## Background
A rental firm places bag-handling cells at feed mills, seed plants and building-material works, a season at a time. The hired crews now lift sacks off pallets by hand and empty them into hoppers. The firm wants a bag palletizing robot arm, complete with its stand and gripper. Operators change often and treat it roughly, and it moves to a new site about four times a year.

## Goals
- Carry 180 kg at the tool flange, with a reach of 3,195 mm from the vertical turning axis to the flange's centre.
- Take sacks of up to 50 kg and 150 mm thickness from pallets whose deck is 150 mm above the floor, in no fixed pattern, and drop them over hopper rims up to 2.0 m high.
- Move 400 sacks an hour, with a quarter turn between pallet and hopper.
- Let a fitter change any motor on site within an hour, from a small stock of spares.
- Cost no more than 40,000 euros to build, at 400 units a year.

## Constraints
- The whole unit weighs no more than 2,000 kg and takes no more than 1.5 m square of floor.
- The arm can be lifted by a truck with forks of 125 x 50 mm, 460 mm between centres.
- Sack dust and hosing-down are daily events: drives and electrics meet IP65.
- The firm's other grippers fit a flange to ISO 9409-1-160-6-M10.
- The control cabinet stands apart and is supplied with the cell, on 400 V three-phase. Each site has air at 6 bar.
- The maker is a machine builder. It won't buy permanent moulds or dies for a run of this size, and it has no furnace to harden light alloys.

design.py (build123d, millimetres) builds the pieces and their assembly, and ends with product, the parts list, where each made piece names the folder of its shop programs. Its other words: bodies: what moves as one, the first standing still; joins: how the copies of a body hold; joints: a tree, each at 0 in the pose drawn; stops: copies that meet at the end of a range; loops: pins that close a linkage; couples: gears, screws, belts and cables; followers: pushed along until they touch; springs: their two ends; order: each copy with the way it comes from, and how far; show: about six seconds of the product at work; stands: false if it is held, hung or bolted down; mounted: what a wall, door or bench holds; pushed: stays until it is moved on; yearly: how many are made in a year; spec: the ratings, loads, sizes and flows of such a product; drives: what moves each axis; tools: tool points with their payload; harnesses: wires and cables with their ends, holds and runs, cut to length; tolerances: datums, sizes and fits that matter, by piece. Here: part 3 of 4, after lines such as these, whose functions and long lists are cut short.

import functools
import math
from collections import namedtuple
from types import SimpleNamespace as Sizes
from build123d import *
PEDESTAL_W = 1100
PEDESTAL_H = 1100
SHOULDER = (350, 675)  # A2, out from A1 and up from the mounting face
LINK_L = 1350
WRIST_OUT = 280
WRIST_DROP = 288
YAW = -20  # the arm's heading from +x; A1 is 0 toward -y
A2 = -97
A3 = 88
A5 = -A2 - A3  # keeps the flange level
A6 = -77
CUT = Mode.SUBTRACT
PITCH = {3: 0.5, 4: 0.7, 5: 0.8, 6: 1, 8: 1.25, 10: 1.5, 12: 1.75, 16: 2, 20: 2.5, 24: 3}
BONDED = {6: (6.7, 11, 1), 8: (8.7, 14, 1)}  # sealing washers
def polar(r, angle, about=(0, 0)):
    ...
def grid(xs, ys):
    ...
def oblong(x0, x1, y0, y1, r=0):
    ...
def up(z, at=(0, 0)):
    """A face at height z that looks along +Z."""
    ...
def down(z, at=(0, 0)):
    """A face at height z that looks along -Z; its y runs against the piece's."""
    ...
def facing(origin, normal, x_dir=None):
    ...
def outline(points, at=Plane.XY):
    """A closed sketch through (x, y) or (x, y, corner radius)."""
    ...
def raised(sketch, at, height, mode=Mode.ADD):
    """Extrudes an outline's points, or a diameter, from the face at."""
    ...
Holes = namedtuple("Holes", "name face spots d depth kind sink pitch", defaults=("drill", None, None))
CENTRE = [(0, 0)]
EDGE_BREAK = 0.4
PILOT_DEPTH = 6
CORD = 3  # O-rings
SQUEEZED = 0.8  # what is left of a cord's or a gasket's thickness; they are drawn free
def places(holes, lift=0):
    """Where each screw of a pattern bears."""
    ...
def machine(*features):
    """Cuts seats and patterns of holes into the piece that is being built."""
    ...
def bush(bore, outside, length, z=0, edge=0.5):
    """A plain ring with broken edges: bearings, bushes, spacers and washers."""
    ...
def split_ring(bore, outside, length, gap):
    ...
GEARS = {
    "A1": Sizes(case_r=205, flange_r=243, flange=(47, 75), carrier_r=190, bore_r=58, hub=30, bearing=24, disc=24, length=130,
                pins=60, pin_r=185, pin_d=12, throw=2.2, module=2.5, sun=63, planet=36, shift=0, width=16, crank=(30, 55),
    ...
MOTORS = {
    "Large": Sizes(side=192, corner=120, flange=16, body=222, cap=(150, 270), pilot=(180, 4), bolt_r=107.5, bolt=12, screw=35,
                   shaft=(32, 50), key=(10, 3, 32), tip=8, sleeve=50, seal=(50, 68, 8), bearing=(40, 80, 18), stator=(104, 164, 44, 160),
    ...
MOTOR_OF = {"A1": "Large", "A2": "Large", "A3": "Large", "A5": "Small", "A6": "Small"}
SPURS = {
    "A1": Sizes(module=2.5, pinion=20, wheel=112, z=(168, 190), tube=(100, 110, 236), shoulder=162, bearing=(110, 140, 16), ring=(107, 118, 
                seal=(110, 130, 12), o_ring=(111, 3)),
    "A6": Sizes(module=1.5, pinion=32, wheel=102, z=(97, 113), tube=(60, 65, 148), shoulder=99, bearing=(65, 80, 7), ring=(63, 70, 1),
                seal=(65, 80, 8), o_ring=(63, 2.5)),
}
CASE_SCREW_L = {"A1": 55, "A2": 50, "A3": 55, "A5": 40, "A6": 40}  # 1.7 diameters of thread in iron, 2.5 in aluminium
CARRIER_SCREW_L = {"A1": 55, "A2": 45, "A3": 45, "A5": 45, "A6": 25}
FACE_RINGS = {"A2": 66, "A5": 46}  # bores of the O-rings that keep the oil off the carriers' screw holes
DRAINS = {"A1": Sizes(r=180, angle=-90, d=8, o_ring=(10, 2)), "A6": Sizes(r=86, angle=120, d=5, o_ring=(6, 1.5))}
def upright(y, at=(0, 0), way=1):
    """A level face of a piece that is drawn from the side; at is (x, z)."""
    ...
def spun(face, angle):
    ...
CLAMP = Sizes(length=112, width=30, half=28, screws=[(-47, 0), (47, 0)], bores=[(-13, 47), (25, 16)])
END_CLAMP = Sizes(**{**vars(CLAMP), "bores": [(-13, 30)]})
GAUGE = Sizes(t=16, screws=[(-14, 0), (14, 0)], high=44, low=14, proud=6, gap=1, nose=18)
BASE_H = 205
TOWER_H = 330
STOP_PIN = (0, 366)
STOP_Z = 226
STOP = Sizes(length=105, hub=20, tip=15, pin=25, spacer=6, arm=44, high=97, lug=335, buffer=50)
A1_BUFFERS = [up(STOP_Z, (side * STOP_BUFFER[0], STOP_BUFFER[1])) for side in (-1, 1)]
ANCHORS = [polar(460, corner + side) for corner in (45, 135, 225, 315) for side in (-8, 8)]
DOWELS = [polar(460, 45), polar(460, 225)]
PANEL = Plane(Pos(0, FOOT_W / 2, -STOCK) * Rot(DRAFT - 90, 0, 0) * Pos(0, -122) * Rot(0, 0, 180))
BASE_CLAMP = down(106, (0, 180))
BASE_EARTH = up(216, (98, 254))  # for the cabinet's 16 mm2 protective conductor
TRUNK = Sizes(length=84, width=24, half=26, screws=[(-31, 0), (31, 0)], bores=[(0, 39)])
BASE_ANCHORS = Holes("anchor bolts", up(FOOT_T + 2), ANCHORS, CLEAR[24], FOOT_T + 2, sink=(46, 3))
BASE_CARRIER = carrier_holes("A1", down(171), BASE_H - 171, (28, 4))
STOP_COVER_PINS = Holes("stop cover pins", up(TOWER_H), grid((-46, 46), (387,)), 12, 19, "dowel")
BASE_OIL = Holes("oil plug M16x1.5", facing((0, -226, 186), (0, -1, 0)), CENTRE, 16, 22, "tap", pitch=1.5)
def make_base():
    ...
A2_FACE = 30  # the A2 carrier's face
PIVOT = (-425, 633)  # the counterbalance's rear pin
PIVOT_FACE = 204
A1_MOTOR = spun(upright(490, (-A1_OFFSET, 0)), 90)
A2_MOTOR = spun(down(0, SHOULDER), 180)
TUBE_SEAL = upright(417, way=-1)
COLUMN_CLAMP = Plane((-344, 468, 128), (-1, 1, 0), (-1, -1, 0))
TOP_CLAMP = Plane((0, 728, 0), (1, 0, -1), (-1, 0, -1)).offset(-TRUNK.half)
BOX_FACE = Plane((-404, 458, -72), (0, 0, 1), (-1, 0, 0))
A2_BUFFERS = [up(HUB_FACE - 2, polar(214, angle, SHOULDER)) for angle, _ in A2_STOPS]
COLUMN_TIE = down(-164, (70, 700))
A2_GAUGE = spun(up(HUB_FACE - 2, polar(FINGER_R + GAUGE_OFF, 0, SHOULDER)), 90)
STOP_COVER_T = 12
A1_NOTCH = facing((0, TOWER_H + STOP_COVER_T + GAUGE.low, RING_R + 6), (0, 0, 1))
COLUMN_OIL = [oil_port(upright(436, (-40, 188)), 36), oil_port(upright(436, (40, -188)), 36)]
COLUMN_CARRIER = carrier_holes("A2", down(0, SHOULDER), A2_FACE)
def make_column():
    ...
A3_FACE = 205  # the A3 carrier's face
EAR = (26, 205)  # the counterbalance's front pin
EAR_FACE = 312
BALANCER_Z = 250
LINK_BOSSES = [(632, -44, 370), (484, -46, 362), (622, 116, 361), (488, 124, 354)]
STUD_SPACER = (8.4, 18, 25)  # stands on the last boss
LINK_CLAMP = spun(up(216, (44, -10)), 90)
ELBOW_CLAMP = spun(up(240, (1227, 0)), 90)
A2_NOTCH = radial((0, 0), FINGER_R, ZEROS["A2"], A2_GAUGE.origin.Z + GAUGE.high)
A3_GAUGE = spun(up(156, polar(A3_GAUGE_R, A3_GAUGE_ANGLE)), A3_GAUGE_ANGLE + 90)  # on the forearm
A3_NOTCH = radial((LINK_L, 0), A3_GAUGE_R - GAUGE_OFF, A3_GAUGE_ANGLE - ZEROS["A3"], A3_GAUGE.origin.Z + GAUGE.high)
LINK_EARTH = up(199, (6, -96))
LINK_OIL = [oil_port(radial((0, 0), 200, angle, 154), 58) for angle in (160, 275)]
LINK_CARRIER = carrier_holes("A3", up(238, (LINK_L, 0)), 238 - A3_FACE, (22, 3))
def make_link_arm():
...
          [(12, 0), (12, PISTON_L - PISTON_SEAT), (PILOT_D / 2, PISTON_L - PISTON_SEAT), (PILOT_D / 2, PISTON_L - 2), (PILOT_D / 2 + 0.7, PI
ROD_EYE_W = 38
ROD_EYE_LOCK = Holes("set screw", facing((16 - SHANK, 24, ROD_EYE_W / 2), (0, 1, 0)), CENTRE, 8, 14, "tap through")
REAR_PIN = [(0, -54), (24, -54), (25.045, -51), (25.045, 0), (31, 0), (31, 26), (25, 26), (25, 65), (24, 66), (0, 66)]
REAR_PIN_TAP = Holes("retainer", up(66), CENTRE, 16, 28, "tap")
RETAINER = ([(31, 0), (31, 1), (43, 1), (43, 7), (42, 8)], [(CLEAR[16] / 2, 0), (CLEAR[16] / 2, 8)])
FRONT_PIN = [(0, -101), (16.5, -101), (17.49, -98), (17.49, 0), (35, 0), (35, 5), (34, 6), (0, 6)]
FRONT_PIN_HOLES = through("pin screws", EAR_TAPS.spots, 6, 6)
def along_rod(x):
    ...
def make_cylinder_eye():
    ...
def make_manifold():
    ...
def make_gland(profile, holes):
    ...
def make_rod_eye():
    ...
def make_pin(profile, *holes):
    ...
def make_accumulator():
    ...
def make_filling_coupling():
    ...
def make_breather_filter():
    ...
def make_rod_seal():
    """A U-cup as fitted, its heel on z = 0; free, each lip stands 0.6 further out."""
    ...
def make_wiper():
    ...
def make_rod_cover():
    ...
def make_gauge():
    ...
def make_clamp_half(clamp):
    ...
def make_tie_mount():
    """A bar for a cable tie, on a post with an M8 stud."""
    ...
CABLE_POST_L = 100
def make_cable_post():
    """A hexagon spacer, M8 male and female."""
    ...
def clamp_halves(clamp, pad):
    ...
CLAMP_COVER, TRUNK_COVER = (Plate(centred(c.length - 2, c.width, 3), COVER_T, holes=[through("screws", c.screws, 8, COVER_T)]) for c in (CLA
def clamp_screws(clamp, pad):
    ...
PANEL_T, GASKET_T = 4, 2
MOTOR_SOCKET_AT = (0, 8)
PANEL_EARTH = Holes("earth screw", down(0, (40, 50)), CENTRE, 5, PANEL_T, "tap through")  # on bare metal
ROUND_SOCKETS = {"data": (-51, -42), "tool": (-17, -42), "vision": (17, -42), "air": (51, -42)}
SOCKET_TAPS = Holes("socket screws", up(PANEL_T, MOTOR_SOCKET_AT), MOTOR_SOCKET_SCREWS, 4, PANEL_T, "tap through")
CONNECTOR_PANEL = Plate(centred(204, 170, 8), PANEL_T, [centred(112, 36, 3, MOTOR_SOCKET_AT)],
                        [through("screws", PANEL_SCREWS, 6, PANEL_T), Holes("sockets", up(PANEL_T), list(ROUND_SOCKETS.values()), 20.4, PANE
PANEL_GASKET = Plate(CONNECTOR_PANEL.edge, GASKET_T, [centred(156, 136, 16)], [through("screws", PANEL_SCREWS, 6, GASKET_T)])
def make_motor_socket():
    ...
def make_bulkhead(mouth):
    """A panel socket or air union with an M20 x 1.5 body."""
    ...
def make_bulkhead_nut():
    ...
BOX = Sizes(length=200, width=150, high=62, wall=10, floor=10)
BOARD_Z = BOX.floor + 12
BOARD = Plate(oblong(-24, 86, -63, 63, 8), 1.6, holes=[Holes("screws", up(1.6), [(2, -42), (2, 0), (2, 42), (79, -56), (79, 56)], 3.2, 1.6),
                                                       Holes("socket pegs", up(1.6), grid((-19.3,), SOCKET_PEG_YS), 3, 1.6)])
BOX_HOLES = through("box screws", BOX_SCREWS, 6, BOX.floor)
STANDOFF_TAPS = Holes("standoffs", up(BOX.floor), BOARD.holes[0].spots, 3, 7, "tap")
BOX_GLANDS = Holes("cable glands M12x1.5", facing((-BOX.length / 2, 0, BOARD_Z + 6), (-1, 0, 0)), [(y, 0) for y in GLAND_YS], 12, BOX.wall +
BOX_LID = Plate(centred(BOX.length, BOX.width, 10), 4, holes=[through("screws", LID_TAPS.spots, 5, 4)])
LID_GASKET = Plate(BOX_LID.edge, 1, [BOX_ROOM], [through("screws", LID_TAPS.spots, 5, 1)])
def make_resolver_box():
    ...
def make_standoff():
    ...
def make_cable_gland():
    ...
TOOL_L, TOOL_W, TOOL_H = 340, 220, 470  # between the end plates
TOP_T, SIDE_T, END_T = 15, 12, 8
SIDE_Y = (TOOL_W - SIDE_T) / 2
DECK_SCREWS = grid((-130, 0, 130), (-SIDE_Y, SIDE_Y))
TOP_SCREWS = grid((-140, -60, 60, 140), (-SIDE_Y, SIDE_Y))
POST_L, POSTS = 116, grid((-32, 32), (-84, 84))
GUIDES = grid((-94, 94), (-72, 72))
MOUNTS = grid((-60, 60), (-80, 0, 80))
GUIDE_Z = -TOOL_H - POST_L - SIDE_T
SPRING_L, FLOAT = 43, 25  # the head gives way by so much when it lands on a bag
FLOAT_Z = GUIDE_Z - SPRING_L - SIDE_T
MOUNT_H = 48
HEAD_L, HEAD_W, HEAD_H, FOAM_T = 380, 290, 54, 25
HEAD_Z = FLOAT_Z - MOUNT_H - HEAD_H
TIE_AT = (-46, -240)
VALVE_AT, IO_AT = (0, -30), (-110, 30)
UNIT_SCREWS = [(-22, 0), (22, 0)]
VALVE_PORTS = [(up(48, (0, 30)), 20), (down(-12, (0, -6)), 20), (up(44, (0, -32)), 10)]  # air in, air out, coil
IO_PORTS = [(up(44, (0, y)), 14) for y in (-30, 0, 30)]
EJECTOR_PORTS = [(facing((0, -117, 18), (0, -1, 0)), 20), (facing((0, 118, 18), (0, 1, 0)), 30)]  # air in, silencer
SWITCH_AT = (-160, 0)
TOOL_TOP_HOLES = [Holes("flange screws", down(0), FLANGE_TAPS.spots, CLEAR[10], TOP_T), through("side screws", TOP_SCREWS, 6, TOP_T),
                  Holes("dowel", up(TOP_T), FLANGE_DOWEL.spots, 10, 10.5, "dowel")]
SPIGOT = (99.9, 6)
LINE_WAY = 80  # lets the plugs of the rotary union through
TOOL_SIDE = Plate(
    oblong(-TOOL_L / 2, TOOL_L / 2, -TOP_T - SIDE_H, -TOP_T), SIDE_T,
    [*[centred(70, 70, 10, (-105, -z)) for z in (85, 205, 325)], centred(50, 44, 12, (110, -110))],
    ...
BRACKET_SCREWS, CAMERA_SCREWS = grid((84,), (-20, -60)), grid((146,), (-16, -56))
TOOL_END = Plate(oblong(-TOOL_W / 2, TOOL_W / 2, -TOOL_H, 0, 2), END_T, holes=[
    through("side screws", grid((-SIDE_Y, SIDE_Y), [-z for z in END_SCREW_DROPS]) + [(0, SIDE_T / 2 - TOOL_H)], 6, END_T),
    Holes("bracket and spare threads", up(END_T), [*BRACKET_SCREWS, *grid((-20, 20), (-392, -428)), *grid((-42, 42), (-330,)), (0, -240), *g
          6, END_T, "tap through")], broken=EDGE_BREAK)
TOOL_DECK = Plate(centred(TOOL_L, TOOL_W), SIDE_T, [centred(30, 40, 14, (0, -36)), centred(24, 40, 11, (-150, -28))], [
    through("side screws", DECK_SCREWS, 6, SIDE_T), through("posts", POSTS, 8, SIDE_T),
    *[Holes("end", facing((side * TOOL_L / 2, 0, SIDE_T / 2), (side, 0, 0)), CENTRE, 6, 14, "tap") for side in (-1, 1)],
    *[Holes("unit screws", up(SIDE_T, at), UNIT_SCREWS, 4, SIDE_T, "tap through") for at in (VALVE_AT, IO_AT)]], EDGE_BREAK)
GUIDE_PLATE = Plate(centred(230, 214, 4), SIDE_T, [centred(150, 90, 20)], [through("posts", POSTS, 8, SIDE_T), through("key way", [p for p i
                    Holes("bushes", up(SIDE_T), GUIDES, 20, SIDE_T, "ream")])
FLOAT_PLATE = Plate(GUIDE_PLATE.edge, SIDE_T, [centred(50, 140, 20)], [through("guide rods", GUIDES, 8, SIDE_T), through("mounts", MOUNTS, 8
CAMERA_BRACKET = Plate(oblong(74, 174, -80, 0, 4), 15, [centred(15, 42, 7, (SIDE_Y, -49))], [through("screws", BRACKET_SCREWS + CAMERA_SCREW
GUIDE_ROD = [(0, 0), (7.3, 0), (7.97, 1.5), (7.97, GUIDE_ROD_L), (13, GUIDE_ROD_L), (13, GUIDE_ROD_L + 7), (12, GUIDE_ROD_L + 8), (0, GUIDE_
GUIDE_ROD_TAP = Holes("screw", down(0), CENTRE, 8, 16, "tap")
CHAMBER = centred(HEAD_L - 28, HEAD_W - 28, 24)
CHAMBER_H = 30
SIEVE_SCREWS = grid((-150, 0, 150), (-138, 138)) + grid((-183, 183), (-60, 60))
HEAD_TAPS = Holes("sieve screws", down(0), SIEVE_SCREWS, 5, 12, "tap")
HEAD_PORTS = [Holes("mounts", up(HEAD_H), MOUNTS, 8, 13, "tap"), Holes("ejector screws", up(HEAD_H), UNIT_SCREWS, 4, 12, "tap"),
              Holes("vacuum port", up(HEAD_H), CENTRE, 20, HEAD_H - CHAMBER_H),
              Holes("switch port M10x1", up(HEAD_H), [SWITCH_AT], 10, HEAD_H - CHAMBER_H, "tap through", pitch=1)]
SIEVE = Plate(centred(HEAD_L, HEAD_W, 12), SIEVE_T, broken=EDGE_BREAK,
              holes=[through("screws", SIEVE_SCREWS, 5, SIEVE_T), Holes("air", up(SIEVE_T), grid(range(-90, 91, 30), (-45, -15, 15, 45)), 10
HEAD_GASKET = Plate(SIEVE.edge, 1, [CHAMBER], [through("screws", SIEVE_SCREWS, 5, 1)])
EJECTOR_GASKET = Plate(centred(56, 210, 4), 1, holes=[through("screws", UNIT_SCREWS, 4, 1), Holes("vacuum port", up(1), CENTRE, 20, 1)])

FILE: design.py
FOAM = Plate(SIEVE.edge, FOAM_T, [centred(270, 160, 70)], [Holes("room for screw heads", up(FOAM_T), SIEVE_SCREWS, 9, FOAM_T)])


POST = [(0, 0), (12, 0), (12.5, 0.5), (12.5, POST_L - 0.5), (12, POST_L), (0, POST_L)]
POST_TAPS = [Holes("screw", face, CENTRE, 8, 16, "tap") for face in (up(POST_L), down(0))]
TIE_BAR_W, TIE_BAR_L = 16, TOOL_W - 2 * SIDE_T  # holds the lines under the hollow wrist
TIE_BAR_FACE = facing((TIE_BAR_W / 2, 0, TIE_BAR_L / 2), (1, 0, 0), (0, 0, 1))
TIE_BAR_TAPS = [*(Holes("screw", face, CENTRE, 6, 16, "tap") for face in (up(TIE_BAR_L), down(0))), Holes("tie mount", TIE_BAR_FACE, CENTRE, 8, TIE_BAR_W, "tap through")]


def make_tie_bar():
    with BuildPart() as bar:
        raised(centred(TIE_BAR_W, TIE_BAR_W), up(0), TIE_BAR_L)
        machine(*TIE_BAR_TAPS)
    return bar.part


def make_tool_top():
    with BuildPart() as top:
        raised(centred(TOOL_L, TOOL_W), up(0), TOP_T)
        chamfer(top.edges().group_by(Axis.Z)[-1], EDGE_BREAK)
        raised(SPIGOT[0], up(TOP_T), SPIGOT[1])
        raised(LINE_WAY, up(0), TOP_T + SPIGOT[1], CUT)
        machine(*TOOL_TOP_HOLES)
    return top.part


def make_suction_head():
    with BuildPart() as head:
        raised(SIEVE.edge, up(0), HEAD_H)
        chamfer(head.faces().filter_by(Axis.Z).edges(), EDGE_BREAK)
        raised(CHAMBER, up(0), CHAMBER_H, CUT)
        machine(HEAD_TAPS, *HEAD_PORTS)
    return head.part


def make_unit(length, width, high, nozzles):
    """A bought block that two M4 screws hold: valve, junction box or ejector. nozzles: (mouth, diameter)."""
    with BuildPart() as unit:
        raised(centred(length, width, 4), up(0), high)
        for mouth, d in nozzles:
            raised(d, mouth, -14)
        machine(through("screws", UNIT_SCREWS, 4, high))
    return unit.part


CAMERA = Sizes(length=330, width=72, y=140, low=-72, high=16)
CAMERA_X = TOOL_L / 2 + END_T + CAMERA_BRACKET.t
CAMERA_SOCKET = facing((-12, 0, 8.5), (-1, 0, 0))
CAMERA_TAPS = Holes("screws", Plane((0, 0, 0), (0, -1, 0), (-1, 0, 0)), [(CAMERA.y - y, z) for y, z in CAMERA_SCREWS], 6, 14)


def make_camera():
    c = CAMERA
    side = [(0, c.low), (c.length - 14, c.low), (c.length, c.low + 22, 6), (c.length, c.high, 10), (0, c.high, 6)]
    with BuildPart() as camera:
        extrude(outline(side, Plane.XZ), c.width / 2, both=True)
        raised(14, CAMERA_SOCKET, -20)
        machine(CAMERA_TAPS)
    return camera.part


def make_camera_window():
    with BuildPart() as window:
        raised(oblong(2, CAMERA.length - 15, -35, 35, 6), up(CAMERA.low), -8)
        machine(Holes("lenses", down(CAMERA.low - 8), [(45, 0), (160, 0), (275, 0)], 40, 3))
    return window.part


def make_camera_fins():
    with BuildPart() as fins:
        raised(oblong(20, CAMERA.length - 10, -35, 35), up(CAMERA.high), 6)
        for y in (-30, -10, 10, 30):
            raised(oblong(20, CAMERA.length - 10, y - 5, y + 5), up(CAMERA.high), 22)
    return fins.part


# ---------------------------------------------------------------- pedestal
TOP_PLATE_T, WALL_T, FOOT_PLATE_T = 32, 8, 20  # the top is faced after welding; eye bolts in its M24 threads lift the pedestal
WALL_H = PEDESTAL_H - TOP_PLATE_T - FOOT_PLATE_T
PEDESTAL_TOP = Plate(centred(PEDESTAL_W, PEDESTAL_W, 3), TOP_PLATE_T, [centred(360, 560, 120)],
                     [Holes("robot bolts", up(TOP_PLATE_T), ANCHORS, 24, TOP_PLATE_T, "tap through"),
                      Holes("locating pins", up(TOP_PLATE_T), DOWELS, 20, 17, "dowel")], EDGE_BREAK)
PEDESTAL_WALL = Plate(oblong(-PEDESTAL_W / 2, PEDESTAL_W / 2 - WALL_T, 0, WALL_H), WALL_T, broken=EDGE_BREAK)
# A hatch in the rear wall leads to the cable clamp and the sockets' backs inside the base
HATCH = (0, WALL_H - 290)
HATCH_SCREWS = grid((-205, 205), [HATCH[1] + dy for dy in (-190, 0, 190)])
PEDESTAL_REAR_WALL = PEDESTAL_WALL._replace(windows=[centred(380, 420, 80, HATCH)], holes=[Holes("hatch", up(WALL_T), HATCH_SCREWS, 6, WALL_T, "tap through")])
HATCH_COVER = Plate(centred(440, 470, 20, HATCH), 2, holes=[through("screws", HATCH_SCREWS, 6, 2)], broken=EDGE_BREAK)
PEDESTAL_RIB = Plate([(0, 0), (60, 0), (60, WALL_H - 400), (300, WALL_H - 40), (300, WALL_H), (0, WALL_H)], WALL_T + 2)
PEDESTAL_FOOT = Plate(centred(PEDESTAL_W + 180, PEDESTAL_W + 180, 30), FOOT_PLATE_T, [centred(PEDESTAL_W - 160, PEDESTAL_W - 160, 60)],
                      [through("floor anchors", [p for p in grid((-597, 0, 597), (-597, 0, 597)) if any(p)], 24, FOOT_PLATE_T),
                       Holes("levelling screws", up(FOOT_PLATE_T), grid((-597, 597), (-510, 510)), 24, FOOT_PLATE_T, "tap through")], EDGE_BREAK)

# ---------------------------------------------------------------- frames, as posed
ROOT = Pos(0, 0, PEDESTAL_H)
COLUMN = ROOT * Rot(0, 0, YAW) * Rot(90, 0, 0)
LINK = COLUMN * Pos(*SHOULDER) * Rot(0, 0, -A2)
FOREARM = LINK * Pos(LINK_L, 0) * Rot(0, 0, -A3)
WRIST = FOREARM * Pos(*TIP) * Rot(0, 0, -A5)
TOOL = WRIST * Pos(WRIST_OUT, -WRIST_DROP) * Rot(-90, 0, 0) * Rot(0, 0, A6)
BALANCER = COLUMN * Pos(*PIVOT, BALANCER_Z) * Rot(0, 0, SLOPE)
MANIFOLD_AT = BALANCER * along_rod(MANIFOLD_X)
GLAND_AT = BALANCER * along_rod(MANIFOLD_X + MANIFOLD_T)
ROD_X = SPAN - SHANK - ROD_L
ROD_COVER_END = SPAN - SHANK - MANIFOLD_X - MANIFOLD_T - GLAND_T - 3
REAR_PIN_AT = COLUMN * Pos(*PIVOT, PIVOT_FACE)
PANEL_AT = ROOT * PANEL.location * Pos(0, 0, SQUEEZED * GASKET_T)
BOX_AT = COLUMN * BOX_FACE.location
LID_AT = BOX_AT * Pos(0, 0, BOX.high + SQUEEZED * LID_GASKET.t)
HEAD_AT = TOOL * Pos(0, 0, HEAD_Z)
SIEVE_AT = HEAD_AT * Pos(0, 0, -SIEVE.t - SQUEEZED * HEAD_GASKET.t)
EJECTOR_AT = HEAD_AT * Pos(0, 0, HEAD_H + SQUEEZED * EJECTOR_GASKET.t)
CAMERA_AT = TOOL * Pos(CAMERA_X, CAMERA.y)
TOOL_ENDS = [TOOL * Rot(0, 0, turn) * Plane.YZ.offset(TOOL_L / 2).location for turn in (0, 180)]
DECK_AT = TOOL * Pos(0, 0, SIDE_T - TOOL_H)
TIE_BAR_AT = TOOL * Plane.XZ.location * Pos(*TIE_AT, -TIE_BAR_L / 2)
POST_AT = WRIST * POST_TAP.face.location
TIE_MOUNTS = [COLUMN * COLUMN_TIE.location, TIE_BAR_AT * TIE_BAR_FACE.location, POST_AT * Pos(0, 0, CABLE_POST_L)]
STATOR_AT = WRIST * UNION_TAPS.face.location
ROTOR_AT = STATOR_AT * Rot(0, 0, A6)
COVER_AT = ROOT * Pos(0, 0, TOWER_H)
WALLS = [Rot(0, 0, turn) * Pos(0, 0, FOOT_PLATE_T) * Plane.XZ.offset(PEDESTAL_W / 2 - WALL_T).location for turn in (270, 0, 90, 180)]
HATCH_AT = WALLS[3] * Pos(0, 0, WALL_T)
EYE_END_AT = BALANCER * Pos(0, 0, -EYE_W / 2)
CARRIER = {"A1": ROOT * Pos(0, 0, BASE_H), "A2": COLUMN * Pos(*SHOULDER, A2_FACE), "A3": LINK * down(A3_FACE, (LINK_L, 0)).location,
           "A5": WRIST, "A6": TOOL * Pos(0, 0, FLANGE_T)}
CASE = {axis: CARRIER[axis] * Rot(0, 0, CASE_TURN[axis]) for axis in GEARS}
MOTOR = {"A1": COLUMN * A1_MOTOR.location, "A2": COLUMN * A2_MOTOR.location, "A3": FOREARM * A3_MOTOR.location,
         "A5": WRIST * A5_MOTOR.location, "A6": WRIST * A6_MOTOR.location}
CLAMPS = [("column", COLUMN * COLUMN_CLAMP.location), *[("link arm", LINK * face.location) for face in (LINK_CLAMP, ELBOW_CLAMP)],
          *[("forearm", FOREARM * face.location) for face in FOREARM_CLAMPS]]
END_CLAMPS = [("wrist", WRIST * WRIST_CLAMP.location)]
TRUNK_CLAMPS = [("base", ROOT * BASE_CLAMP.location), ("column", COLUMN * TOP_CLAMP.location)]
GAUGES = [("base", COVER_AT * A1_GAUGE.location), ("column", COLUMN * A2_GAUGE.location), ("forearm", FOREARM * A3_GAUGE.location),
          ("forearm", FOREARM * A5_GAUGE.location), ("wrist", WRIST * A6_GAUGE.location)]
HOLDERS = [pad * Pos(0, GAUGE.t / 2) * Rot(90, 0, 0) for _, pad in GAUGES]
CARTRIDGES = [holder * Pos(0, GAUGE.high if k else GAUGE.low, GAUGE.t) for k, holder in enumerate(HOLDERS)]
NOTCHES = [(body, frame * face.offset(GAUGE.proud).location) for body, frame, face in
           (("column", COLUMN, A1_NOTCH), ("link arm", LINK, A2_NOTCH), ("link arm", LINK, A3_NOTCH), ("wrist", WRIST, A5_NOTCH), ("tool", TOOL, A6_NOTCH))]
OIL_PLUGS = [(body, frame * port.face.location * Pos(0, 0, -10)) for body, frame, ports in
             (("column", COLUMN, COLUMN_OIL), ("link arm", LINK, LINK_OIL), ("forearm", FOREARM, FOREARM_OIL), ("wrist", WRIST, WRIST_OIL)) for port in ports]
OIL_PLUGS += [("base", ROOT * BASE_OIL.face.offset(-4).location)]
FLANGE_PLUG_AT = TOOL * FLANGE_OIL.face.offset(-0.5).location
EARTH_POINTS = [ROOT * BASE_EARTH.location, LINK * LINK_EARTH.location]
PANEL_EARTH_AT = PANEL_AT * PANEL_EARTH.face.location
WASHER_M10 = (10.5, 20, 2)  # hardened, under the heads that bear on aluminium


def rotor_at(axis):
    """The rotor's place, turned so that its pinion meshes with the planets or, beside a hollow axis, with the centre gear."""
    if axis not in SPURS:
        own_side = (CASE if axis in MOTOR_ON_CASE else CARRIER)[axis]
        return Plane(MOTOR[axis].position, Plane(own_side).x_dir, Plane(MOTOR[axis]).z_dir).location
    spot = (CASE[axis].inverse() * MOTOR[axis]).position
    return CASE[axis] * Pos(spot) * Rot(0, 0, meshed(SPURS[axis].wheel, 0, math.degrees(math.atan2(spot.Y, spot.X)), SPURS[axis].pinion))


def screws(frame, holes, d, length):
    return [frame * at * make_screw(d, length) for at in places(holes)]


def screws_at(frame, spots, d, length):
    return [frame * Pos(*spot) * make_screw(d, length) for spot in spots]


def case_screws(axis):
    return screws(CASE[axis], case_holes(axis), GEARS[axis].case_bolts[2], CASE_SCREW_L[axis])


def carrier_screws(axis, frame, holes):
    return screws(frame, holes, GEARS[axis].carrier_bolts[2], CARRIER_SCREW_L[axis])


def main_rings(axis, outer):
    g = GEARS[axis]
    return [CARRIER[axis] * Pos(0, 0, z) * make_bearing_ring(*main_bearing(g), outer) for z in (g.hub, g.length - g.bearing)]


def output_seal(axis):
    g = GEARS[axis]
    return CASE[axis] * Pos(0, 0, g.hub - 9) * make_lip_seal(2 * g.carrier_r, 2 * g.carrier_r + 16, 8)


def case_o_ring(axis):
    g = GEARS[axis]
    return CASE[axis] * Pos(0, 0, g.flange[1] + 10) * make_o_ring(2 * g.case_r - 5, CORD)


def crankshafts(axis):
    g = GEARS[axis]
    return [CARRIER[axis] * Pos(*polar(crank_r(g), a)) * Rot(0, 0, g.pins * CASE_TURN[axis]) * make_crankshaft(axis) for a in CRANK_ANGLES]


def crank_bearings(axis):
    g = GEARS[axis]
    return [CARRIER[axis] * Pos(*polar(crank_r(g), a), z) * make_crank_bearing(axis) for a in CRANK_ANGLES for z in (g.hub, g.length - g.bearing)]


def throw(axis, side):
    return Pos(*polar(side * GEARS[axis].throw, GEARS[axis].pins * CASE_TURN[axis]))


def cycloid_discs(axis):
    g, wheel = GEARS[axis], make_cycloid_disc(axis)
    low, high = disc_levels(g)
    return [CARRIER[axis] * throw(axis, 1) * Pos(0, 0, low) * wheel, CARRIER[axis] * throw(axis, -1) * Pos(0, 0, high + g.disc) * Rot(0, 180, 0) * wheel]


def gear_rings(axis, outer):
    return [CARRIER[axis] * Pos(0, 0, z) * make_bearing_ring(*SPURS[axis].bearing, outer) for z in bearing_levels(axis)[:2]]

def retaining_ring(axis):
    return CARRIER[axis] * Pos(0, 0, bearing_levels(axis)[2]) * split_ring(*SPURS[axis].ring, 6)


def sun_pins(axis):
    return [CASE[axis] * hole.face.offset(-SUN_PIN[1] - 1).location for hole in sun_pin_holes(axis)]


def drain_o_ring(axis):
    drain = DRAINS[axis]
    return CARRIER[axis] * Pos(*polar(drain.r, drain.angle), -SQUEEZED * drain.o_ring[1] / 2) * make_o_ring(*drain.o_ring)


def axes_with(size):
    return [axis for axis in GEARS if MOTOR_OF[axis] == size]


def in_motors(size, part, levels=(0,)):
    return [MOTOR[axis] * Pos(0, 0, z) * part for axis in axes_with(size) for z in levels]


def connector_at(axis, which):
    return MOTOR[axis] * spun(connector_seat(MOTORS[MOTOR_OF[axis]], which), SWIVEL[axis]).location


def motor_connectors(size, seats, plug=23):
    return [connector_at(axis, which) * make_motor_connector(plug) for axis in axes_with(size) for which in seats]


def motor_screws(size):
    m = MOTORS[size]
    return [screw for axis in axes_with(size) for screw in screws(MOTOR[axis], motor_holes(m), m.bolt, m.screw)]


def pinion_seal(axis):
    return rotor_at(axis) * down(PINIONS[axis][0]).location * bush(*BONDED[MOTORS[MOTOR_OF[axis]].tip], edge=0)


def pinion_screw(axis):
    d = MOTORS[MOTOR_OF[axis]].tip
    return rotor_at(axis) * down(PINIONS[axis][0] - BONDED[d][2]).location * make_screw(d, PINIONS[axis][2])


def motor_o_rings(size):
    return in_motors(size, make_o_ring(*MOTORS[size].o_ring), [-(PILOT_DEPTH + MOTORS[size].pilot[1]) / 2])


def tube_o_ring(axis):
    return CARRIER[axis] * Pos(0, 0, TUBE_RING_Z) * make_o_ring(*SPURS[axis].o_ring)


def face_o_ring(axis):
    return CARRIER[axis] * Pos(0, 0, -SQUEEZED * CORD / 2) * make_o_ring(FACE_RINGS[axis], CORD)


def input_seal(axis):
    return MOTOR[axis] * down(-9).location * make_lip_seal(*MOTORS[MOTOR_OF[axis]].seal)


if __name__ == "__main__":
    large, small = MOTORS["Large"], MOTORS["Small"]
    wall, rib, anchor_bolt = make_plate(PEDESTAL_WALL), make_plate(PEDESTAL_RIB), make_anchor_bolt()
    clamp_half, wrist_half, trunk_half = make_clamp_half(CLAMP), make_clamp_half(END_CLAMP), make_clamp_half(TRUNK)
    clamp_cover, trunk_cover = make_plate(CLAMP_COVER), make_plate(TRUNK_COVER)
    tool_side, tool_end, post = make_plate(TOOL_SIDE), make_plate(TOOL_END), make_pin(POST, *POST_TAPS)
    guide_rod, spring = make_pin(GUIDE_ROD, GUIDE_ROD_TAP), bush(21, 25, SPRING_L, edge=0)
    guide_bush = make_round([(8, FLOAT - SPRING_L), (10.03, FLOAT - SPRING_L), (10.03, 12), (12, 12), (12, 14), (8, 14)])
    cover_pin, earth_washer, bracket_washer, box_seal = make_dowel(12, 28), bush(8.4, 16, 1.6, edge=0), bush(6.4, 12, 1.6, edge=0), bush(*BONDED[6], edge=0)
    core_plug = make_round([(0, 0), (22.09, 0, 1), (22.09, 7), (20.5, 7), (20.5, 1.5), (0, 1.5)])
    mount = make_round([(0, -10), (4, -10), (4, 0), (25, 0), (25, MOUNT_H), (4, MOUNT_H), (4, MOUNT_H - 11), (0, MOUNT_H - 11)])
    gauge_holder_part, notch_pin, sun_pin, washer_m10 = make_plate(GAUGE_HOLDER), make_round(NOTCH_PIN), make_dowel(*SUN_PIN), bush(*WASHER_M10, edge=0)
    guide_ring = split_ring(GUIDE_RING[0], BORE - 0.06, GUIDE_RING[1], 3)
    assembly = Compound(children=[
        make_plate(PEDESTAL_FOOT),  # Pedestal foot-1
        *[at * wall for at in WALLS[:3]],  # Pedestal wall
        WALLS[3] * make_plate(PEDESTAL_REAR_WALL),  # Pedestal rear wall-1
        HATCH_AT * make_plate(HATCH_COVER),  # Hatch cover-1
        *screws(HATCH_AT, HATCH_COVER.holes[0], 6, 12),  # Hatch screw
        *[at * anchor_bolt for at in places(PEDESTAL_FOOT.holes[1], ANCHOR_L - FOOT_PLATE_T)],  # Levelling screw
        *[Rot(0, 0, turn) * Pos(WALL_T - PEDESTAL_W / 2, y + 5, FOOT_PLATE_T) * Plane.XZ.location * rib for turn in (0, 180) for y in (-235, 235)],  # Pedestal rib
        ROOT * Pos(0, 0, -TOP_PLATE_T) * make_plate(PEDESTAL_TOP),  # Pedestal top-1
        ROOT * make_base(),  # Base-1
        *[ROOT * Pos(*spot, -16) * make_dowel(20, 45) for spot in DOWELS],  # Locating pin
        *[ROOT * at * bush(25, 44, 4, edge=0) for at in places(BASE_ANCHORS)],  # Base washer
        *[ROOT * at * anchor_bolt for at in places(BASE_ANCHORS, 4)],  # Base bolt
        COVER_AT * Pos(*STOP_PIN, STOP_COVER_T - STOP_PIN_L) * make_dowel(STOP.pin, STOP_PIN_L),  # Stop pin-1
        ROOT * Pos(*STOP_PIN, STOP_Z + STOP.spacer + 0.1) * make_stop_lever(),  # Stop lever-1
        ROOT * Pos(*STOP_PIN, STOP_Z) * bush(STOP.pin + 0.2, 38, STOP.spacer),  # Stop spacer-1
        *[ROOT * face.location * make_buffer(STOP.buffer, STOP.buffer, 10) for face in A1_BUFFERS],  # A1 buffer
        COVER_AT * make_plate(STOP_COVER),  # Stop cover-1
        *[ROOT * at * cover_pin for at in places(STOP_COVER_PINS, -17)],  # Stop cover pin
        *screws(COVER_AT, STOP_COVER.holes[0], 12, 30),  # Stop cover screw
        COLUMN * make_column(),  # Column-1
        LINK * make_link_arm(),  # Link arm-1
        LINK * Pos(*LINK_BOSSES[-1]) * bush(*STUD_SPACER),  # Accessory spacer-1
        LINK * Pos(*LINK_BOSSES[-1]) * Pos(0, 0, STUD_SPACER[2]) * make_screw(8, 35),  # Accessory screw-1
        FOREARM * make_forearm(),  # Forearm-1
        WRIST * make_wrist_frame(),  # Wrist frame-1
        TOOL * make_tool_flange(),  # Tool flange-1
        CASE["A1"] * make_reducer_case("A1"),  # A1 case-1
        CARRIER["A1"] * make_reducer_carrier("A1"),  # A1 carrier-1
        *main_rings("A1", True),  # A1 outer ring
        *main_rings("A1", False),  # A1 inner ring
        output_seal("A1"),  # A1 output seal-1
        *crankshafts("A1"),  # A1 crankshaft
        *crank_bearings("A1"),  # A1 crank bearing
        *cycloid_discs("A1"),  # A1 cycloid disc
        case_o_ring("A1"),  # A1 O-ring-1
        *case_screws("A1"),  # A1 case screw
        *carrier_screws("A1", ROOT, BASE_CARRIER),  # A1 carrier screw
        rotor_at("A1") * make_pinion("A1"),  # A1 pinion-1
        tube_o_ring("A1"),  # A1 tube O-ring-1
        pinion_seal("A1"),  # A1 pinion seal-1
        pinion_screw("A1"),  # A1 pinion screw-1
        CASE["A1"] * make_centre_gear("A1"),  # A1 centre gear-1
        CASE["A1"] * make_sun_gear("A1"),  # A1 sun gear-1
        *[at * sun_pin for at in sun_pins("A1")],  # A1 sun pin
        retaining_ring("A1"),  # A1 retaining ring-1
        drain_o_ring("A1"),  # A1 drain O-ring-1
        CARRIER["A1"] * make_cable_tube("A1"),  # A1 cable tube-1
        *gear_rings("A1", True),  # A1 gear bearing outer
        *gear_rings("A1", False),  # A1 gear bearing inner
        COLUMN * TUBE_SEAL.location * make_lip_seal(*SPURS["A1"].seal),  # A1 tube seal-1
        *screws(CARRIER["A1"], TUBE_HOLES, 6, 20),  # Tube screw
        CASE["A2"] * make_reducer_case("A2"),  # A2 case-1
        CARRIER["A2"] * make_reducer_carrier("A2"),  # A2 carrier-1
        *main_rings("A2", True),  # A2 outer ring
        *main_rings("A2", False),  # A2 inner ring
        output_seal("A2"),  # A2 output seal-1
        *crankshafts("A2"),  # A2 crankshaft
        *crank_bearings("A2"),  # A2 crank bearing
        *cycloid_discs("A2"),  # A2 cycloid disc
        case_o_ring("A2"),  # A2 O-ring-1
        *case_screws("A2"),  # A2 case screw
        *carrier_screws("A2", COLUMN, COLUMN_CARRIER),  # A2 carrier screw
        rotor_at("A2") * make_pinion("A2"),  # A2 pinion-1
        face_o_ring("A2"),  # A2 face O-ring-1
        pinion_seal("A2"),  # A2 pinion seal-1
        pinion_screw("A2"),  # A2 pinion screw-1
        input_seal("A2"),  # A2 input seal-1
        CASE["A3"] * make_reducer_case("A3"),  # A3 case-1
        CARRIER["A3"] * make_reducer_carrier("A3"),  # A3 carrier-1
        *main_rings("A3", True),  # A3 outer ring
        *main_rings("A3", False),  # A3 inner ring
        output_seal("A3"),  # A3 output seal-1
        *crankshafts("A3"),  # A3 crankshaft
        *crank_bearings("A3"),  # A3 crank bearing
        *cycloid_discs("A3"),  # A3 cycloid disc
        case_o_ring("A3"),  # A3 O-ring-1
        *case_screws("A3"),  # A3 case screw
        *carrier_screws("A3", LINK, LINK_CARRIER),  # A3 carrier screw
        rotor_at("A3") * make_pinion("A3"),  # A3 pinion-1
        CARRIER["A3"] * make_round([(0, 1), (21.15, 1, 1), (21.15, 8), (19, 8), (19, 3), (0, 3)]),  # A3 end cap-1
        pinion_seal("A3"),  # A3 pinion seal-1
        pinion_screw("A3"),  # A3 pinion screw-1
        input_seal("A3"),  # A3 input seal-1
        CASE["A5"] * make_reducer_case("A5"),  # A5 case-1
        CARRIER["A5"] * make_reducer_carrier("A5"),  # A5 carrier-1
        *main_rings("A5", True),  # A5 outer ring
        *main_rings("A5", False),  # A5 inner ring
        output_seal("A5"),  # A5 output seal-1
        *crankshafts("A5"),  # A5 crankshaft
        *crank_bearings("A5"),  # A5 crank bearing
        *cycloid_discs("A5"),  # A5 cycloid disc
        case_o_ring("A5"),  # A5 O-ring-1
        *case_screws("A5"),  # A5 case screw
        *[WRIST * at * washer_m10 for at in places(WRIST_CARRIER)],  # A5 carrier washer
        *carrier_screws("A5", WRIST * Pos(0, 0, -WASHER_M10[2]), WRIST_CARRIER),  # A5 carrier screw
        rotor_at("A5") * make_pinion("A5"),  # A5 pinion-1
        face_o_ring("A5"),  # A5 face O-ring-1
        *[WRIST * at * make_dowel(*WRIST_PIN) for at in places(WRIST_DOWELS, -WRIST_DOWELS.depth - WRIST_PIN_PROUD)],  # A5 carrier pin
        pinion_seal("A5"),  # A5 pinion seal-1
        pinion_screw("A5"),  # A5 pinion screw-1
        input_seal("A5"),  # A5 input seal-1
        CASE["A6"] * make_reducer_case("A6"),  # A6 case-1
        CARRIER["A6"] * make_reducer_carrier("A6"),  # A6 carrier-1
        *main_rings("A6", True),  # A6 outer ring
        *main_rings("A6", False),  # A6 inner ring
        output_seal("A6"),  # A6 output seal-1
        *crankshafts("A6"),  # A6 crankshaft
        *crank_bearings("A6"),  # A6 crank bearing
        *cycloid_discs("A6"),  # A6 cycloid disc
        case_o_ring("A6"),  # A6 O-ring-1
        *case_screws("A6"),  # A6 case screw
        *carrier_screws("A6", TOOL, FLANGE_CARRIER),  # A6 carrier screw
        rotor_at("A6") * make_pinion("A6"),  # A6 pinion-1
        tube_o_ring("A6"),  # A6 tube O-ring-1
        pinion_seal("A6"),  # A6 pinion seal-1
        pinion_screw("A6"),  # A6 pinion screw-1
        CASE["A6"] * make_centre_gear("A6"),  # A6 centre gear-1
        CASE["A6"] * make_sun_gear("A6"),  # A6 sun gear-1
        *[at * sun_pin for at in sun_pins("A6")],  # A6 sun pin
        retaining_ring("A6"),  # A6 retaining ring-1
        drain_o_ring("A6"),  # A6 drain O-ring-1
        CARRIER["A6"] * make_cable_tube("A6"),  # A6 cable tube-1
        *gear_rings("A6", True),  # A6 gear bearing outer
        *gear_rings("A6", False),  # A6 gear bearing inner
        WRIST * upright(DECK_Y - 12, DRUM, -1).location * make_lip_seal(*SPURS["A6"].seal),  # A6 tube seal-1
        FLANGE_PLUG_AT * make_plug(10, 8),  # A6 drain plug-1
        STATOR_AT * make_union_stator(),  # Union stator-1
        ROTOR_AT * make_union_rotor(),  # Union rotor-1
        *screws(STATOR_AT, UNION_HOLES, 6, 20),  # Union screw
        *in_motors("Large", make_motor_housing("Large")),  # Large motor
        *in_motors("Large", make_motor_stator("Large")),  # Large stator
        *[rotor_at(axis) * make_motor_rotor("Large") for axis in axes_with("Large")],  # Large rotor
        *in_motors("Large", bush(*large.bearing), motor_levels(large)[:2]),  # Large motor bearing
        *in_motors("Large", bush(large.bearing[0] + 1, *large.brake), motor_levels(large)[2:3]),  # Large brake
        *in_motors("Large", bush(20, 52, 16), motor_levels(large)[3:]),  # Large resolver
        *motor_connectors("Large", [0], large.plug),  # Large power connector
        *motor_connectors("Large", [1]),  # Large connector
        *motor_o_rings("Large"),  # Large motor O-ring
        *motor_screws("Large"),  # Large motor screw
        *in_motors("Small", make_motor_housing("Small")),  # Small motor
        *in_motors("Small", make_motor_stator("Small")),  # Small stator
        *[rotor_at(axis) * make_motor_rotor("Small") for axis in axes_with("Small")],  # Small rotor
        *in_motors("Small", bush(*small.bearing), motor_levels(small)[:2]),  # Small motor bearing
        *in_motors("Small", bush(small.bearing[0] + 1, *small.brake), motor_levels(small)[2:3]),  # Small brake
        *in_motors("Small", bush(20, 52, 16), motor_levels(small)[3:]),  # Small resolver
        *motor_connectors("Small", [0, 1]),  # Small connector
        *motor_o_rings("Small"),  # Small motor O-ring
        *motor_screws("Small"),  # Small motor screw
        *[at * make_plug(16, 10) for _, at in OIL_PLUGS],  # Oil plug
        HOLDERS[0] * make_plate(LOW_GAUGE_HOLDER),  # Low gauge holder-1
        *[at * gauge_holder_part for at in HOLDERS[1:]],  # Gauge holder
        *[screw for at in HOLDERS for screw in screws(at, GAUGE_HOLDER.holes[0], 6, 20)],  # Gauge holder screw
        *[at * make_zeroing_cartridge() for at in CARTRIDGES],  # Zeroing cartridge
        *[at * notch_pin for _, at in NOTCHES],  # Notch pin
        *[COLUMN * face.location * make_buffer(40, 40, 10) for face in A2_BUFFERS],  # A2 buffer
        *[FOREARM * face.location * make_buffer(40, 40, 10) for face in A3_BUFFERS],  # A3 buffer
        *[FOREARM * face.location * make_buffer(30, 30, 8) for face in A5_BUFFERS],  # A5 buffer
        *[FOREARM * Pos(x, y, z - 8) * core_plug for x, y, z in FOREARM_PRINTS],  # Core plug
        REAR_PIN_AT * make_pin(REAR_PIN, REAR_PIN_TAP),  # Rear pin-1
        REAR_PIN_AT * Pos(0, 0, 66) * make_hollow(RETAINER),  # Retainer-1
        REAR_PIN_AT * Pos(0, 0, 74) * make_screw(16, 30),  # Retainer screw-1
        BALANCER * Pos(0, 0, -20) * make_bearing_ring(*REAR_BEARING, False),  # Rear bearing inner-1
        BALANCER * Pos(0, 0, -20) * make_bearing_ring(*REAR_BEARING, True),  # Rear bearing outer-1
        EYE_END_AT * make_cylinder_eye(),  # Cylinder eye-1
        EYE_END_AT * BREATHER_TAP.face.location * make_breather_filter(),  # Breather filter-1
        BALANCER * along_rod(BARREL_X) * make_hollow(BARREL),  # Barrel-1
        MANIFOLD_AT * make_manifold(),  # Manifold-1
        *[MANIFOLD_AT * at * make_accumulator() for at in places(VESSEL_PORTS)],  # Accumulator
        MANIFOLD_AT * GALLERIES[0].face.location * make_filling_coupling(),  # Filling coupling-1
        MANIFOLD_AT * GALLERIES[1].face.location * make_plug(10, 8),  # Gallery plug-1
        MANIFOLD_AT * BLEED_PORT.face.location * make_plug(10, 8),  # Bleed plug-1
        MANIFOLD_AT * GAUGE_PORT.face.location * make_gauge(),  # Gauge-1
        MANIFOLD_AT * GAUGE_PORT.face.location * make_round(oblong(0, 30, 44, 46)),  # Gauge dial-1
        GLAND_AT * make_gland(GLAND, GLAND_HOLES),  # Gland-1
        GLAND_AT * Pos(0, 0, GLAND_T) * make_gland(GLAND_CAP, GLAND_CAP_HOLES),  # Gland cap-1
        *screws(GLAND_AT * Pos(0, 0, GLAND_T), GLAND_CAP_HOLES, 8, 30),  # Gland screw
        GLAND_AT * Pos(0, 0, -7) * make_o_ring(55.5, 3),  # Gland O-ring-1
        GLAND_AT * down(GLAND_T - CAP_PILOT).location * make_rod_seal(),  # Rod seal-1
        GLAND_AT * Pos(0, 0, GLAND_T + CAP_L - WIPER[1]) * make_wiper(),  # Rod wiper-1
        GLAND_AT * Pos(0, 0, GLAND_T) * make_rod_cover(),  # Rod cover-1
        GLAND_AT * bush(2 * (CAP_NECK + CUFF.wall), 2 * (CAP_NECK + CUFF.wall + 0.6), 4, GLAND_T + CUFF.z + 0.3, 0),  # Cuff clamp-1
        GLAND_AT * bush(ROD_D + 2 * CUFF.wall, ROD_D + 2 * (CUFF.wall + 0.6), 4, GLAND_T + ROD_COVER_END - 4.3, 0),  # Rod cuff clamp-1
        BALANCER * along_rod(ROD_X) * make_round(ROD),  # Piston rod-1
        BALANCER * along_rod(ROD_X - PISTON_L) * make_hollow(PISTON),  # Piston-1
        BALANCER * along_rod(ROD_X - PISTON_L) * bush(50, BORE + 2 * LIP, 8, 13),  # Piston seal-1
        *[BALANCER * along_rod(ROD_X - PISTON_L + z) * guide_ring for _, z, _ in PISTON_GROOVES[::2]],  # Piston guide ring
        BALANCER * Pos(SPAN, 0, -ROD_EYE_W / 2) * make_rod_eye(),  # Rod eye-1
        BALANCER * along_rod(ROD_X + PILOT_GROOVE.z + PILOT_GROOVE.width / 2) * make_o_ring(21, CORD),  # Piston O-ring-1
        BALANCER * Pos(SPAN, -2, -ROD_EYE_W / 2) * ROD_EYE_LOCK.face.location * make_plug(8, 10),  # Rod set screw-1
        BALANCER * Pos(SPAN, 0, -18) * make_bearing_ring(*FRONT_BEARING, False),  # Front bearing inner-1
        BALANCER * Pos(SPAN, 0, -18) * make_bearing_ring(*FRONT_BEARING, True),  # Front bearing outer-1
        LINK * Pos(*EAR, EAR_FACE) * make_pin(FRONT_PIN, FRONT_PIN_HOLES),  # Front pin-1
        *screws(LINK * Pos(*EAR, EAR_FACE), FRONT_PIN_HOLES, 6, 16),  # Front pin screw
        *[at * clamp_half for _, pad in CLAMPS for at in clamp_halves(CLAMP, pad)],  # Clamp half
        *[pad * Pos(0, 0, 2 * CLAMP.half) * clamp_cover for _, pad in CLAMPS + END_CLAMPS],  # Clamp cover
        *[at * make_screw(8, 70) for _, pad in CLAMPS + END_CLAMPS for at in clamp_screws(CLAMP, pad)],  # Clamp screw
        *[at * wrist_half for _, pad in END_CLAMPS for at in clamp_halves(END_CLAMP, pad)],  # Wrist clamp half
        *[at * trunk_half for _, pad in TRUNK_CLAMPS for at in clamp_halves(TRUNK, pad)],  # Trunk clamp half
        *[pad * Pos(0, 0, 2 * TRUNK.half) * trunk_cover for _, pad in TRUNK_CLAMPS],  # Trunk clamp cover
        *[at * make_screw(8, 65) for _, pad in TRUNK_CLAMPS for at in clamp_screws(TRUNK, pad)],  # Trunk clamp screw
        *[at * make_tie_mount() for at in TIE_MOUNTS],  # Tie mount
        POST_AT * make_cable_post(),  # Cable post-1
        *[at * earth_washer for at in EARTH_POINTS],  # Earth washer
        *[at * Pos(0, 0, 1.6) * make_screw(8, 12) for at in EARTH_POINTS],  # Earth screw
        ROOT * PANEL.location * make_plate(PANEL_GASKET),  # Panel gasket-1
        PANEL_AT * make_plate(CONNECTOR_PANEL),  # Connector panel-1
        *screws(PANEL_AT, CONNECTOR_PANEL.holes[0], 6, 16),  # Panel screw
        PANEL_EARTH_AT * bush(5.3, 10, 1, edge=0),  # Panel earth washer-1
        PANEL_EARTH_AT * Pos(0, 0, 1) * make_screw(5, 8),  # Panel earth screw-1
        PANEL_AT * Pos(*MOTOR_SOCKET_AT, PANEL_T) * make_motor_socket(),  # Motor socket-1
        *screws(PANEL_AT * Pos(0, 0, 4), SOCKET_TAPS, 4, 8),  # Socket screw
        *[PANEL_AT * Pos(*spot, PANEL_T) * make_bulkhead(14) for spot in list(ROUND_SOCKETS.values())[:3]],  # Signal socket
        PANEL_AT * Pos(*ROUND_SOCKETS["air"], PANEL_T) * make_bulkhead(10),  # Air union-1
        *[PANEL_AT * Pos(*spot) * make_bulkhead_nut() for spot in ROUND_SOCKETS.values()],  # Socket nut
        BOX_AT * make_resolver_box(),  # Resolver box-1
        *[BOX_AT * at * box_seal for at in places(BOX_HOLES)],  # Box screw seal
        *screws(BOX_AT * Pos(0, 0, BONDED[6][2]), BOX_HOLES, 6, 20),  # Box screw
        *[BOX_AT * at * make_standoff() for at in places(STANDOFF_TAPS)],  # Standoff
        BOX_AT * Pos(0, 0, BOARD_Z) * make_plate(BOARD),  # Resolver board-1
        *screws(BOX_AT * Pos(0, 0, BOARD_Z), BOARD.holes[0], 3, 8),  # Board screw
        *[BOX_AT * at * make_cable_gland() for at in places(BOX_GLANDS)],  # Cable gland
        BOX_AT * Pos(0, 0, BOX.high) * make_plate(LID_GASKET),  # Lid gasket-1
        LID_AT * make_plate(BOX_LID),  # Box lid-1
        *screws(LID_AT, BOX_LID.holes[0], 5, 16),  # Lid screw
        TOOL * Pos(0, 0, -TOP_T) * make_tool_top(),  # Tool top-1
        TOOL * Pos(*FLANGE_DOWEL.spots[0], -10) * make_dowel(10, 20),  # Tool dowel-1
        *[TOOL * Pos(0, 0, -TOP_T) * at * washer_m10 for at in places(TOOL_TOP_HOLES[0])],  # Flange washer
        *screws(TOOL * Pos(0, 0, -TOP_T - WASHER_M10[2]), TOOL_TOP_HOLES[0], 10, 35),  # Flange screw
        *screws_at(TOOL, TOP_SCREWS, 6, 30),  # Top screw
        *[TOOL * Pos(0, y + SIDE_T / 2) * Plane.XZ.location * tool_side for y in (-SIDE_Y, SIDE_Y)],  # Tool side
        *[at * tool_end for at in TOOL_ENDS],  # Tool end
        *[screw for at in TOOL_ENDS for screw in screws(at, TOOL_END.holes[0], 6, 20)],  # End screw

        TIE_BAR_AT * make_tie_bar(),  # Tie bar-1
        *[TOOL * facing((TIE_AT[0], side * TOOL_W / 2, TIE_AT[1]), (0, side, 0)).location * make_screw(6, 25) for side in (-1, 1)],  # Tie bar screw
        TOOL * Pos(0, 0, -TOOL_H) * make_plate(TOOL_DECK),  # Tool deck-1
        *screws_at(TOOL * down(-TOOL_H).location, DECK_SCREWS, 6, 25),  # Deck screw
        DECK_AT * Pos(*VALVE_AT) * make_unit(56, 90, 36, VALVE_PORTS),  # Valve-1
        DECK_AT * Pos(*IO_AT) * make_unit(56, 90, 36, IO_PORTS),  # Junction box-1
        *[screw for at in (VALVE_AT, IO_AT) for screw in screws_at(DECK_AT * Pos(*at, 36), UNIT_SCREWS, 4, 45)],  # Unit screw
        *[TOOL * Pos(*spot, -TOOL_H - POST_L) * post for spot in POSTS],  # Post
        *screws_at(DECK_AT, POSTS, 8, 25),  # Upper post screw
        *screws_at(TOOL * down(GUIDE_Z).location, POSTS, 8, 25),  # Lower post screw
        TOOL * Pos(0, 0, GUIDE_Z) * make_plate(GUIDE_PLATE),  # Guide plate-1
        *[TOOL * Pos(*spot, GUIDE_Z) * guide_bush for spot in GUIDES],  # Guide bush
        *[TOOL * Pos(*spot, GUIDE_Z - SPRING_L) * guide_rod for spot in GUIDES],  # Guide rod
        *[TOOL * Pos(*spot, GUIDE_Z - SPRING_L) * spring for spot in GUIDES],  # Float spring
        TOOL * Pos(0, 0, FLOAT_Z) * make_plate(FLOAT_PLATE),  # Float plate-1
        *screws_at(TOOL * down(FLOAT_Z).location, GUIDES, 8, 25),  # Guide screw
        *[HEAD_AT * Pos(*spot, HEAD_H) * mount for spot in MOUNTS],  # Rubber mount
        *screws_at(TOOL * Pos(0, 0, FLOAT_Z + SIDE_T), MOUNTS, 8, 20),  # Mount screw
        HEAD_AT * make_suction_head(),  # Suction head-1
        HEAD_AT * Pos(0, 0, HEAD_H) * make_plate(EJECTOR_GASKET),  # Ejector gasket-1
        EJECTOR_AT * make_unit(56, 210, 36, EJECTOR_PORTS),  # Ejector-1
        *screws_at(EJECTOR_AT * Pos(0, 0, 36), UNIT_SCREWS, 4, 45),  # Ejector screw
        HEAD_AT * Pos(*SWITCH_AT, HEAD_H) * make_round([(0, -8), (5, -8), (5, 0), (9, 0), (9, 40), (5, 42), (5, 50), (0, 50)]),  # Vacuum switch-1
        HEAD_AT * Pos(0, 0, -HEAD_GASKET.t) * make_plate(HEAD_GASKET),  # Head gasket-1
        SIEVE_AT * make_plate(SIEVE),  # Sieve plate-1
        *screws_at(SIEVE_AT * down(0).location, SIEVE_SCREWS, 5, 16),  # Sieve screw
        SIEVE_AT * Pos(0, 0, -FOAM_T) * make_plate(FOAM),  # Foam skirt-1
        TOOL_ENDS[0] * Pos(0, 0, END_T) * make_plate(CAMERA_BRACKET),  # Camera bracket-1
        *[TOOL_ENDS[0] * Pos(*spot, END_T + CAMERA_BRACKET.t) * bracket_washer for spot in BRACKET_SCREWS],  # Bracket washer
        *screws_at(TOOL_ENDS[0] * Pos(0, 0, END_T + CAMERA_BRACKET.t + 1.6), BRACKET_SCREWS, 6, 25),  # Bracket screw
        *[TOOL_ENDS[0] * down(END_T, spot).location * make_screw(6, 25) for spot in CAMERA_SCREWS],  # Camera screw
        CAMERA_AT * make_camera(),  # Camera-1
        CAMERA_AT * make_camera_window(),  # Camera window-1
        CAMERA_AT * make_camera_fins(),  # Camera fins-1
    ])


# ---------------------------------------------------------------- parts list
ORANGE, BLACK, RED, WHITE, TEAL = "#e2621f paint", "#2b2b2e paint", "#d5391d paint", "#dfe1e3 paint", "#0d86ab paint"
IRON, CAST_AL, AL, S235, S355 = "ductile iron", "aluminium A356", "aluminium 6061-T6", "mild steel S235", "structural steel S355"
GEAR_STEEL, ALLOY, C45 = "case-hardening steel 16MnCr5", "alloy steel 42CrMo4", "steel C45"
LINKS = ["base", "column", "link arm", "forearm", "wrist", "tool"]
CARRIER_BODY = {"A1": "base", "A2": "column", "A3": "link arm", "A5": "wrist", "A6": "tool"}
CASE_BODY = {"A1": "column", "A2": "link arm", "A3": "forearm", "A5": "forearm", "A6": "wrist"}
MOTOR_BODY = {axis: (CASE_BODY if axis in MOTOR_ON_CASE else CARRIER_BODY)[axis] for axis in GEARS}
CASE_SENSE = {"A1": 1, "A2": -1, "A3": 1, "A5": 1, "A6": -1}  # how the case turns on its carrier as the joint's angle grows
REDUCER_KG = {"A1": 112, "A2": 60, "A3": 42, "A5": 11, "A6": 16}
REDUCER_SHARES = {"case": 0.3, "carrier": 0.42, "outer ring": 0.012, "inner ring": 0.016, "output seal": 0.002,
                  "crankshaft": 0.014, "crank bearing": 0.003, "cycloid disc": 0.081}
MOTOR_SHARES = {"motor": 0.22, "stator": 0.39, "rotor": 0.25, "motor bearing": 0.012, "brake": 0.1, "resolver": 0.01, "connector": 0.003, "power connector": 0.003}
pieces, bodies, counts = {}, {name: [] for name in LINKS}, {}


def listing(name, on, entry):
    """Enters a piece. on: the body of its one copy, or of each copy in turn."""
    on = [on] if isinstance(on, str) else on
    pieces[name], counts[name] = entry, len(on)
    for k, body in enumerate(on):
        bodies.setdefault(body, []).append(f"{name}-{k + 1}")


def made(name, on, material, finish, **more):
    listing(name, on, {"folder": name.lower().replace(" ", "_"), "material": material, "finish": finish, **more})


def bought(name, on, what, finish="steel", **more):
    listing(name, on, {"bought": what, "finish": finish, **more})


def cap_screws(name, on, d, length):
    """Class 10.9, 12.9 on the reducers, tightened by torque and set in thread locker; only the size is listed"""
    bought(name, on, f"ISO4762 M{d}x{length}", "blackened steel")


def o_rings(name, on, bore, cord):
    bought(name, on, f"ORING {bore}x{cord}", "black rubber", material="rubber NBR")


def bonded_seals(name, on, d):
    bought(name, on, "bonded seal M{}, {} x {} x {}, nitrile, 400 bar".format(d, *BONDED[d]), "zinc steel", material="steel DC01", grams=round(d / 12, 1))


def thread(male, d, z0, z1, pitch=None):
    return {"male": male, "d": d, "pitch": pitch or PITCH[d], "from": [0, 0, z0], "to": [0, 0, z1]}


def tapped(*patterns):
    return [{"male": False, "d": h.d, "pitch": h.pitch or PITCH[h.d], "from": point(at), "to": point(at, 0, 0, -h.depth)} for h in patterns for at in places(h)]


def point(frame, *at):
    return [round(v, 4) for v in (frame * Pos(*at)).position]


def way(frame, x=0, y=0, z=1):
    return [round(v, 7) for v in ((frame * Pos(x, y, z)).position - frame.position).normalized()]


def every(*names):
    return [f"{name}-{k + 1}" for name in names for k in range(counts[name])]


def motor_copy(axis, part, each=1):
    k = axes_with(MOTOR_OF[axis]).index(axis)
    return every(f"{MOTOR_OF[axis]} {part}")[each * k:each * k + each]


def motor_sockets(axis):
    """The copies that take the power plug and the resolver plug."""
    return motor_copy(axis, "power connector") + motor_copy(axis, "connector") if MOTOR_OF[axis] == "Large" else motor_copy(axis, "connector", 2)


made("Pedestal foot", "base", S235, RED)
made("Pedestal wall", ["base"] * 3, S235, RED)
made("Pedestal rear wall", "base", S235, RED)
made("Hatch cover", "base", S235, RED)
cap_screws("Hatch screw", ["base"] * 6, 6, 12)
bought("Levelling screw", ["base"] * 4, f"ISO4017 M24x{ANCHOR_L}", "blackened steel")
made("Pedestal rib", ["base"] * 4, S235, RED)
made("Pedestal top", "base", S235, RED)
made("Base", "base", IRON, BLACK)
made("Column", "column", IRON, ORANGE)
made("Link arm", "link arm", IRON, ORANGE)
bought("Accessory spacer", "link arm", "spacer sleeve {} x {} x {}".format(*STUD_SPACER), "blackened steel", material=C45, grams=37)
cap_screws("Accessory screw", "link arm", 8, 35)
made("Forearm", "forearm", CAST_AL, ORANGE)
made("Wrist frame", "wrist", CAST_AL, ORANGE)
made("Tool flange", "tool", ALLOY, ORANGE)
made("Stop lever", "stop lever", ALLOY, BLACK)
made("Stop cover", "base", S235, BLACK)
bought("Stop pin", "base", f"ISO2338 {STOP.pin}x{STOP_PIN_L}")
bought("Stop spacer", "base", "thrust washer 25.2 x 38 x 6", "black plastic", material="PA6", grams=4)
bought("Stop cover pin", ["base"] * 2, "ISO2338 12x28")
cap_screws("Stop cover screw", ["base"] * 2, 12, 30)
bought("Locating pin", ["base"] * 2, "ISO2338 20x45")
bought("Base washer", ["base"] * 8, "ISO7089 M24", "blackened steel")
bought("Base bolt", ["base"] * 8, f"ISO4017 M24x{ANCHOR_L}", "blackened steel")

for axis, g in GEARS.items():
    case, carrier, motor = CASE_BODY[axis], CARRIER_BODY[axis], MOTORS[MOTOR_OF[axis]]
    unit = f"two-stage cycloidal reducer {axis}, {g.rated} Nm, {2 * g.flange_r} flange"
    for part, on, finish, more in (
            ("case", case, ORANGE, {}), ("carrier", carrier, "blackened steel", {"threads": tapped(*carrier_taps(axis))}),
            ("outer ring", [case] * 2, "steel", {}), ("inner ring", [carrier] * 2, "steel", {}),
            ("output seal", case, "black rubber", {"material": "rubber FKM"}), ("crankshaft", [f"{axis} crank {k}" for k in (1, 2, 3)], "steel", {}),
            ("crank bearing", [carrier] * 6, "steel", {}), ("cycloid disc", [f"{axis} disc {k}" for k in (1, 2)], "steel", {})):
        bought(f"{axis} {part}", on, unit, finish, **{"material": "bearing steel 100Cr6", "grams": round(1000 * REDUCER_KG[axis] * REDUCER_SHARES[part]), **more})
    o_rings(f"{axis} O-ring", case, 2 * g.case_r - 5, CORD)
    cap_screws(f"{axis} case screw", [case] * g.case_bolts[0], g.case_bolts[2], CASE_SCREW_L[axis])
    cap_screws(f"{axis} carrier screw", [carrier] * g.carrier_bolts[0], g.carrier_bolts[2], CARRIER_SCREW_L[axis])
    made(f"{axis} pinion", f"{axis} rotor", GEAR_STEEL, "steel")
    cap_screws(f"{axis} pinion screw", f"{axis} rotor", motor.tip, PINIONS[axis][2])
    bonded_seals(f"{axis} pinion seal", f"{axis} rotor", motor.tip)
    seal, size = (f"{axis} tube seal", SPURS[axis].seal) if axis in SPURS else (f"{axis} input seal", motor.seal)
    bought(seal, MOTOR_BODY[axis], "rotary shaft seal {} x {} x {}, type AS with dust lip, FKM".format(*size), "black rubber", material="rubber FKM", grams=size[0] // 2)
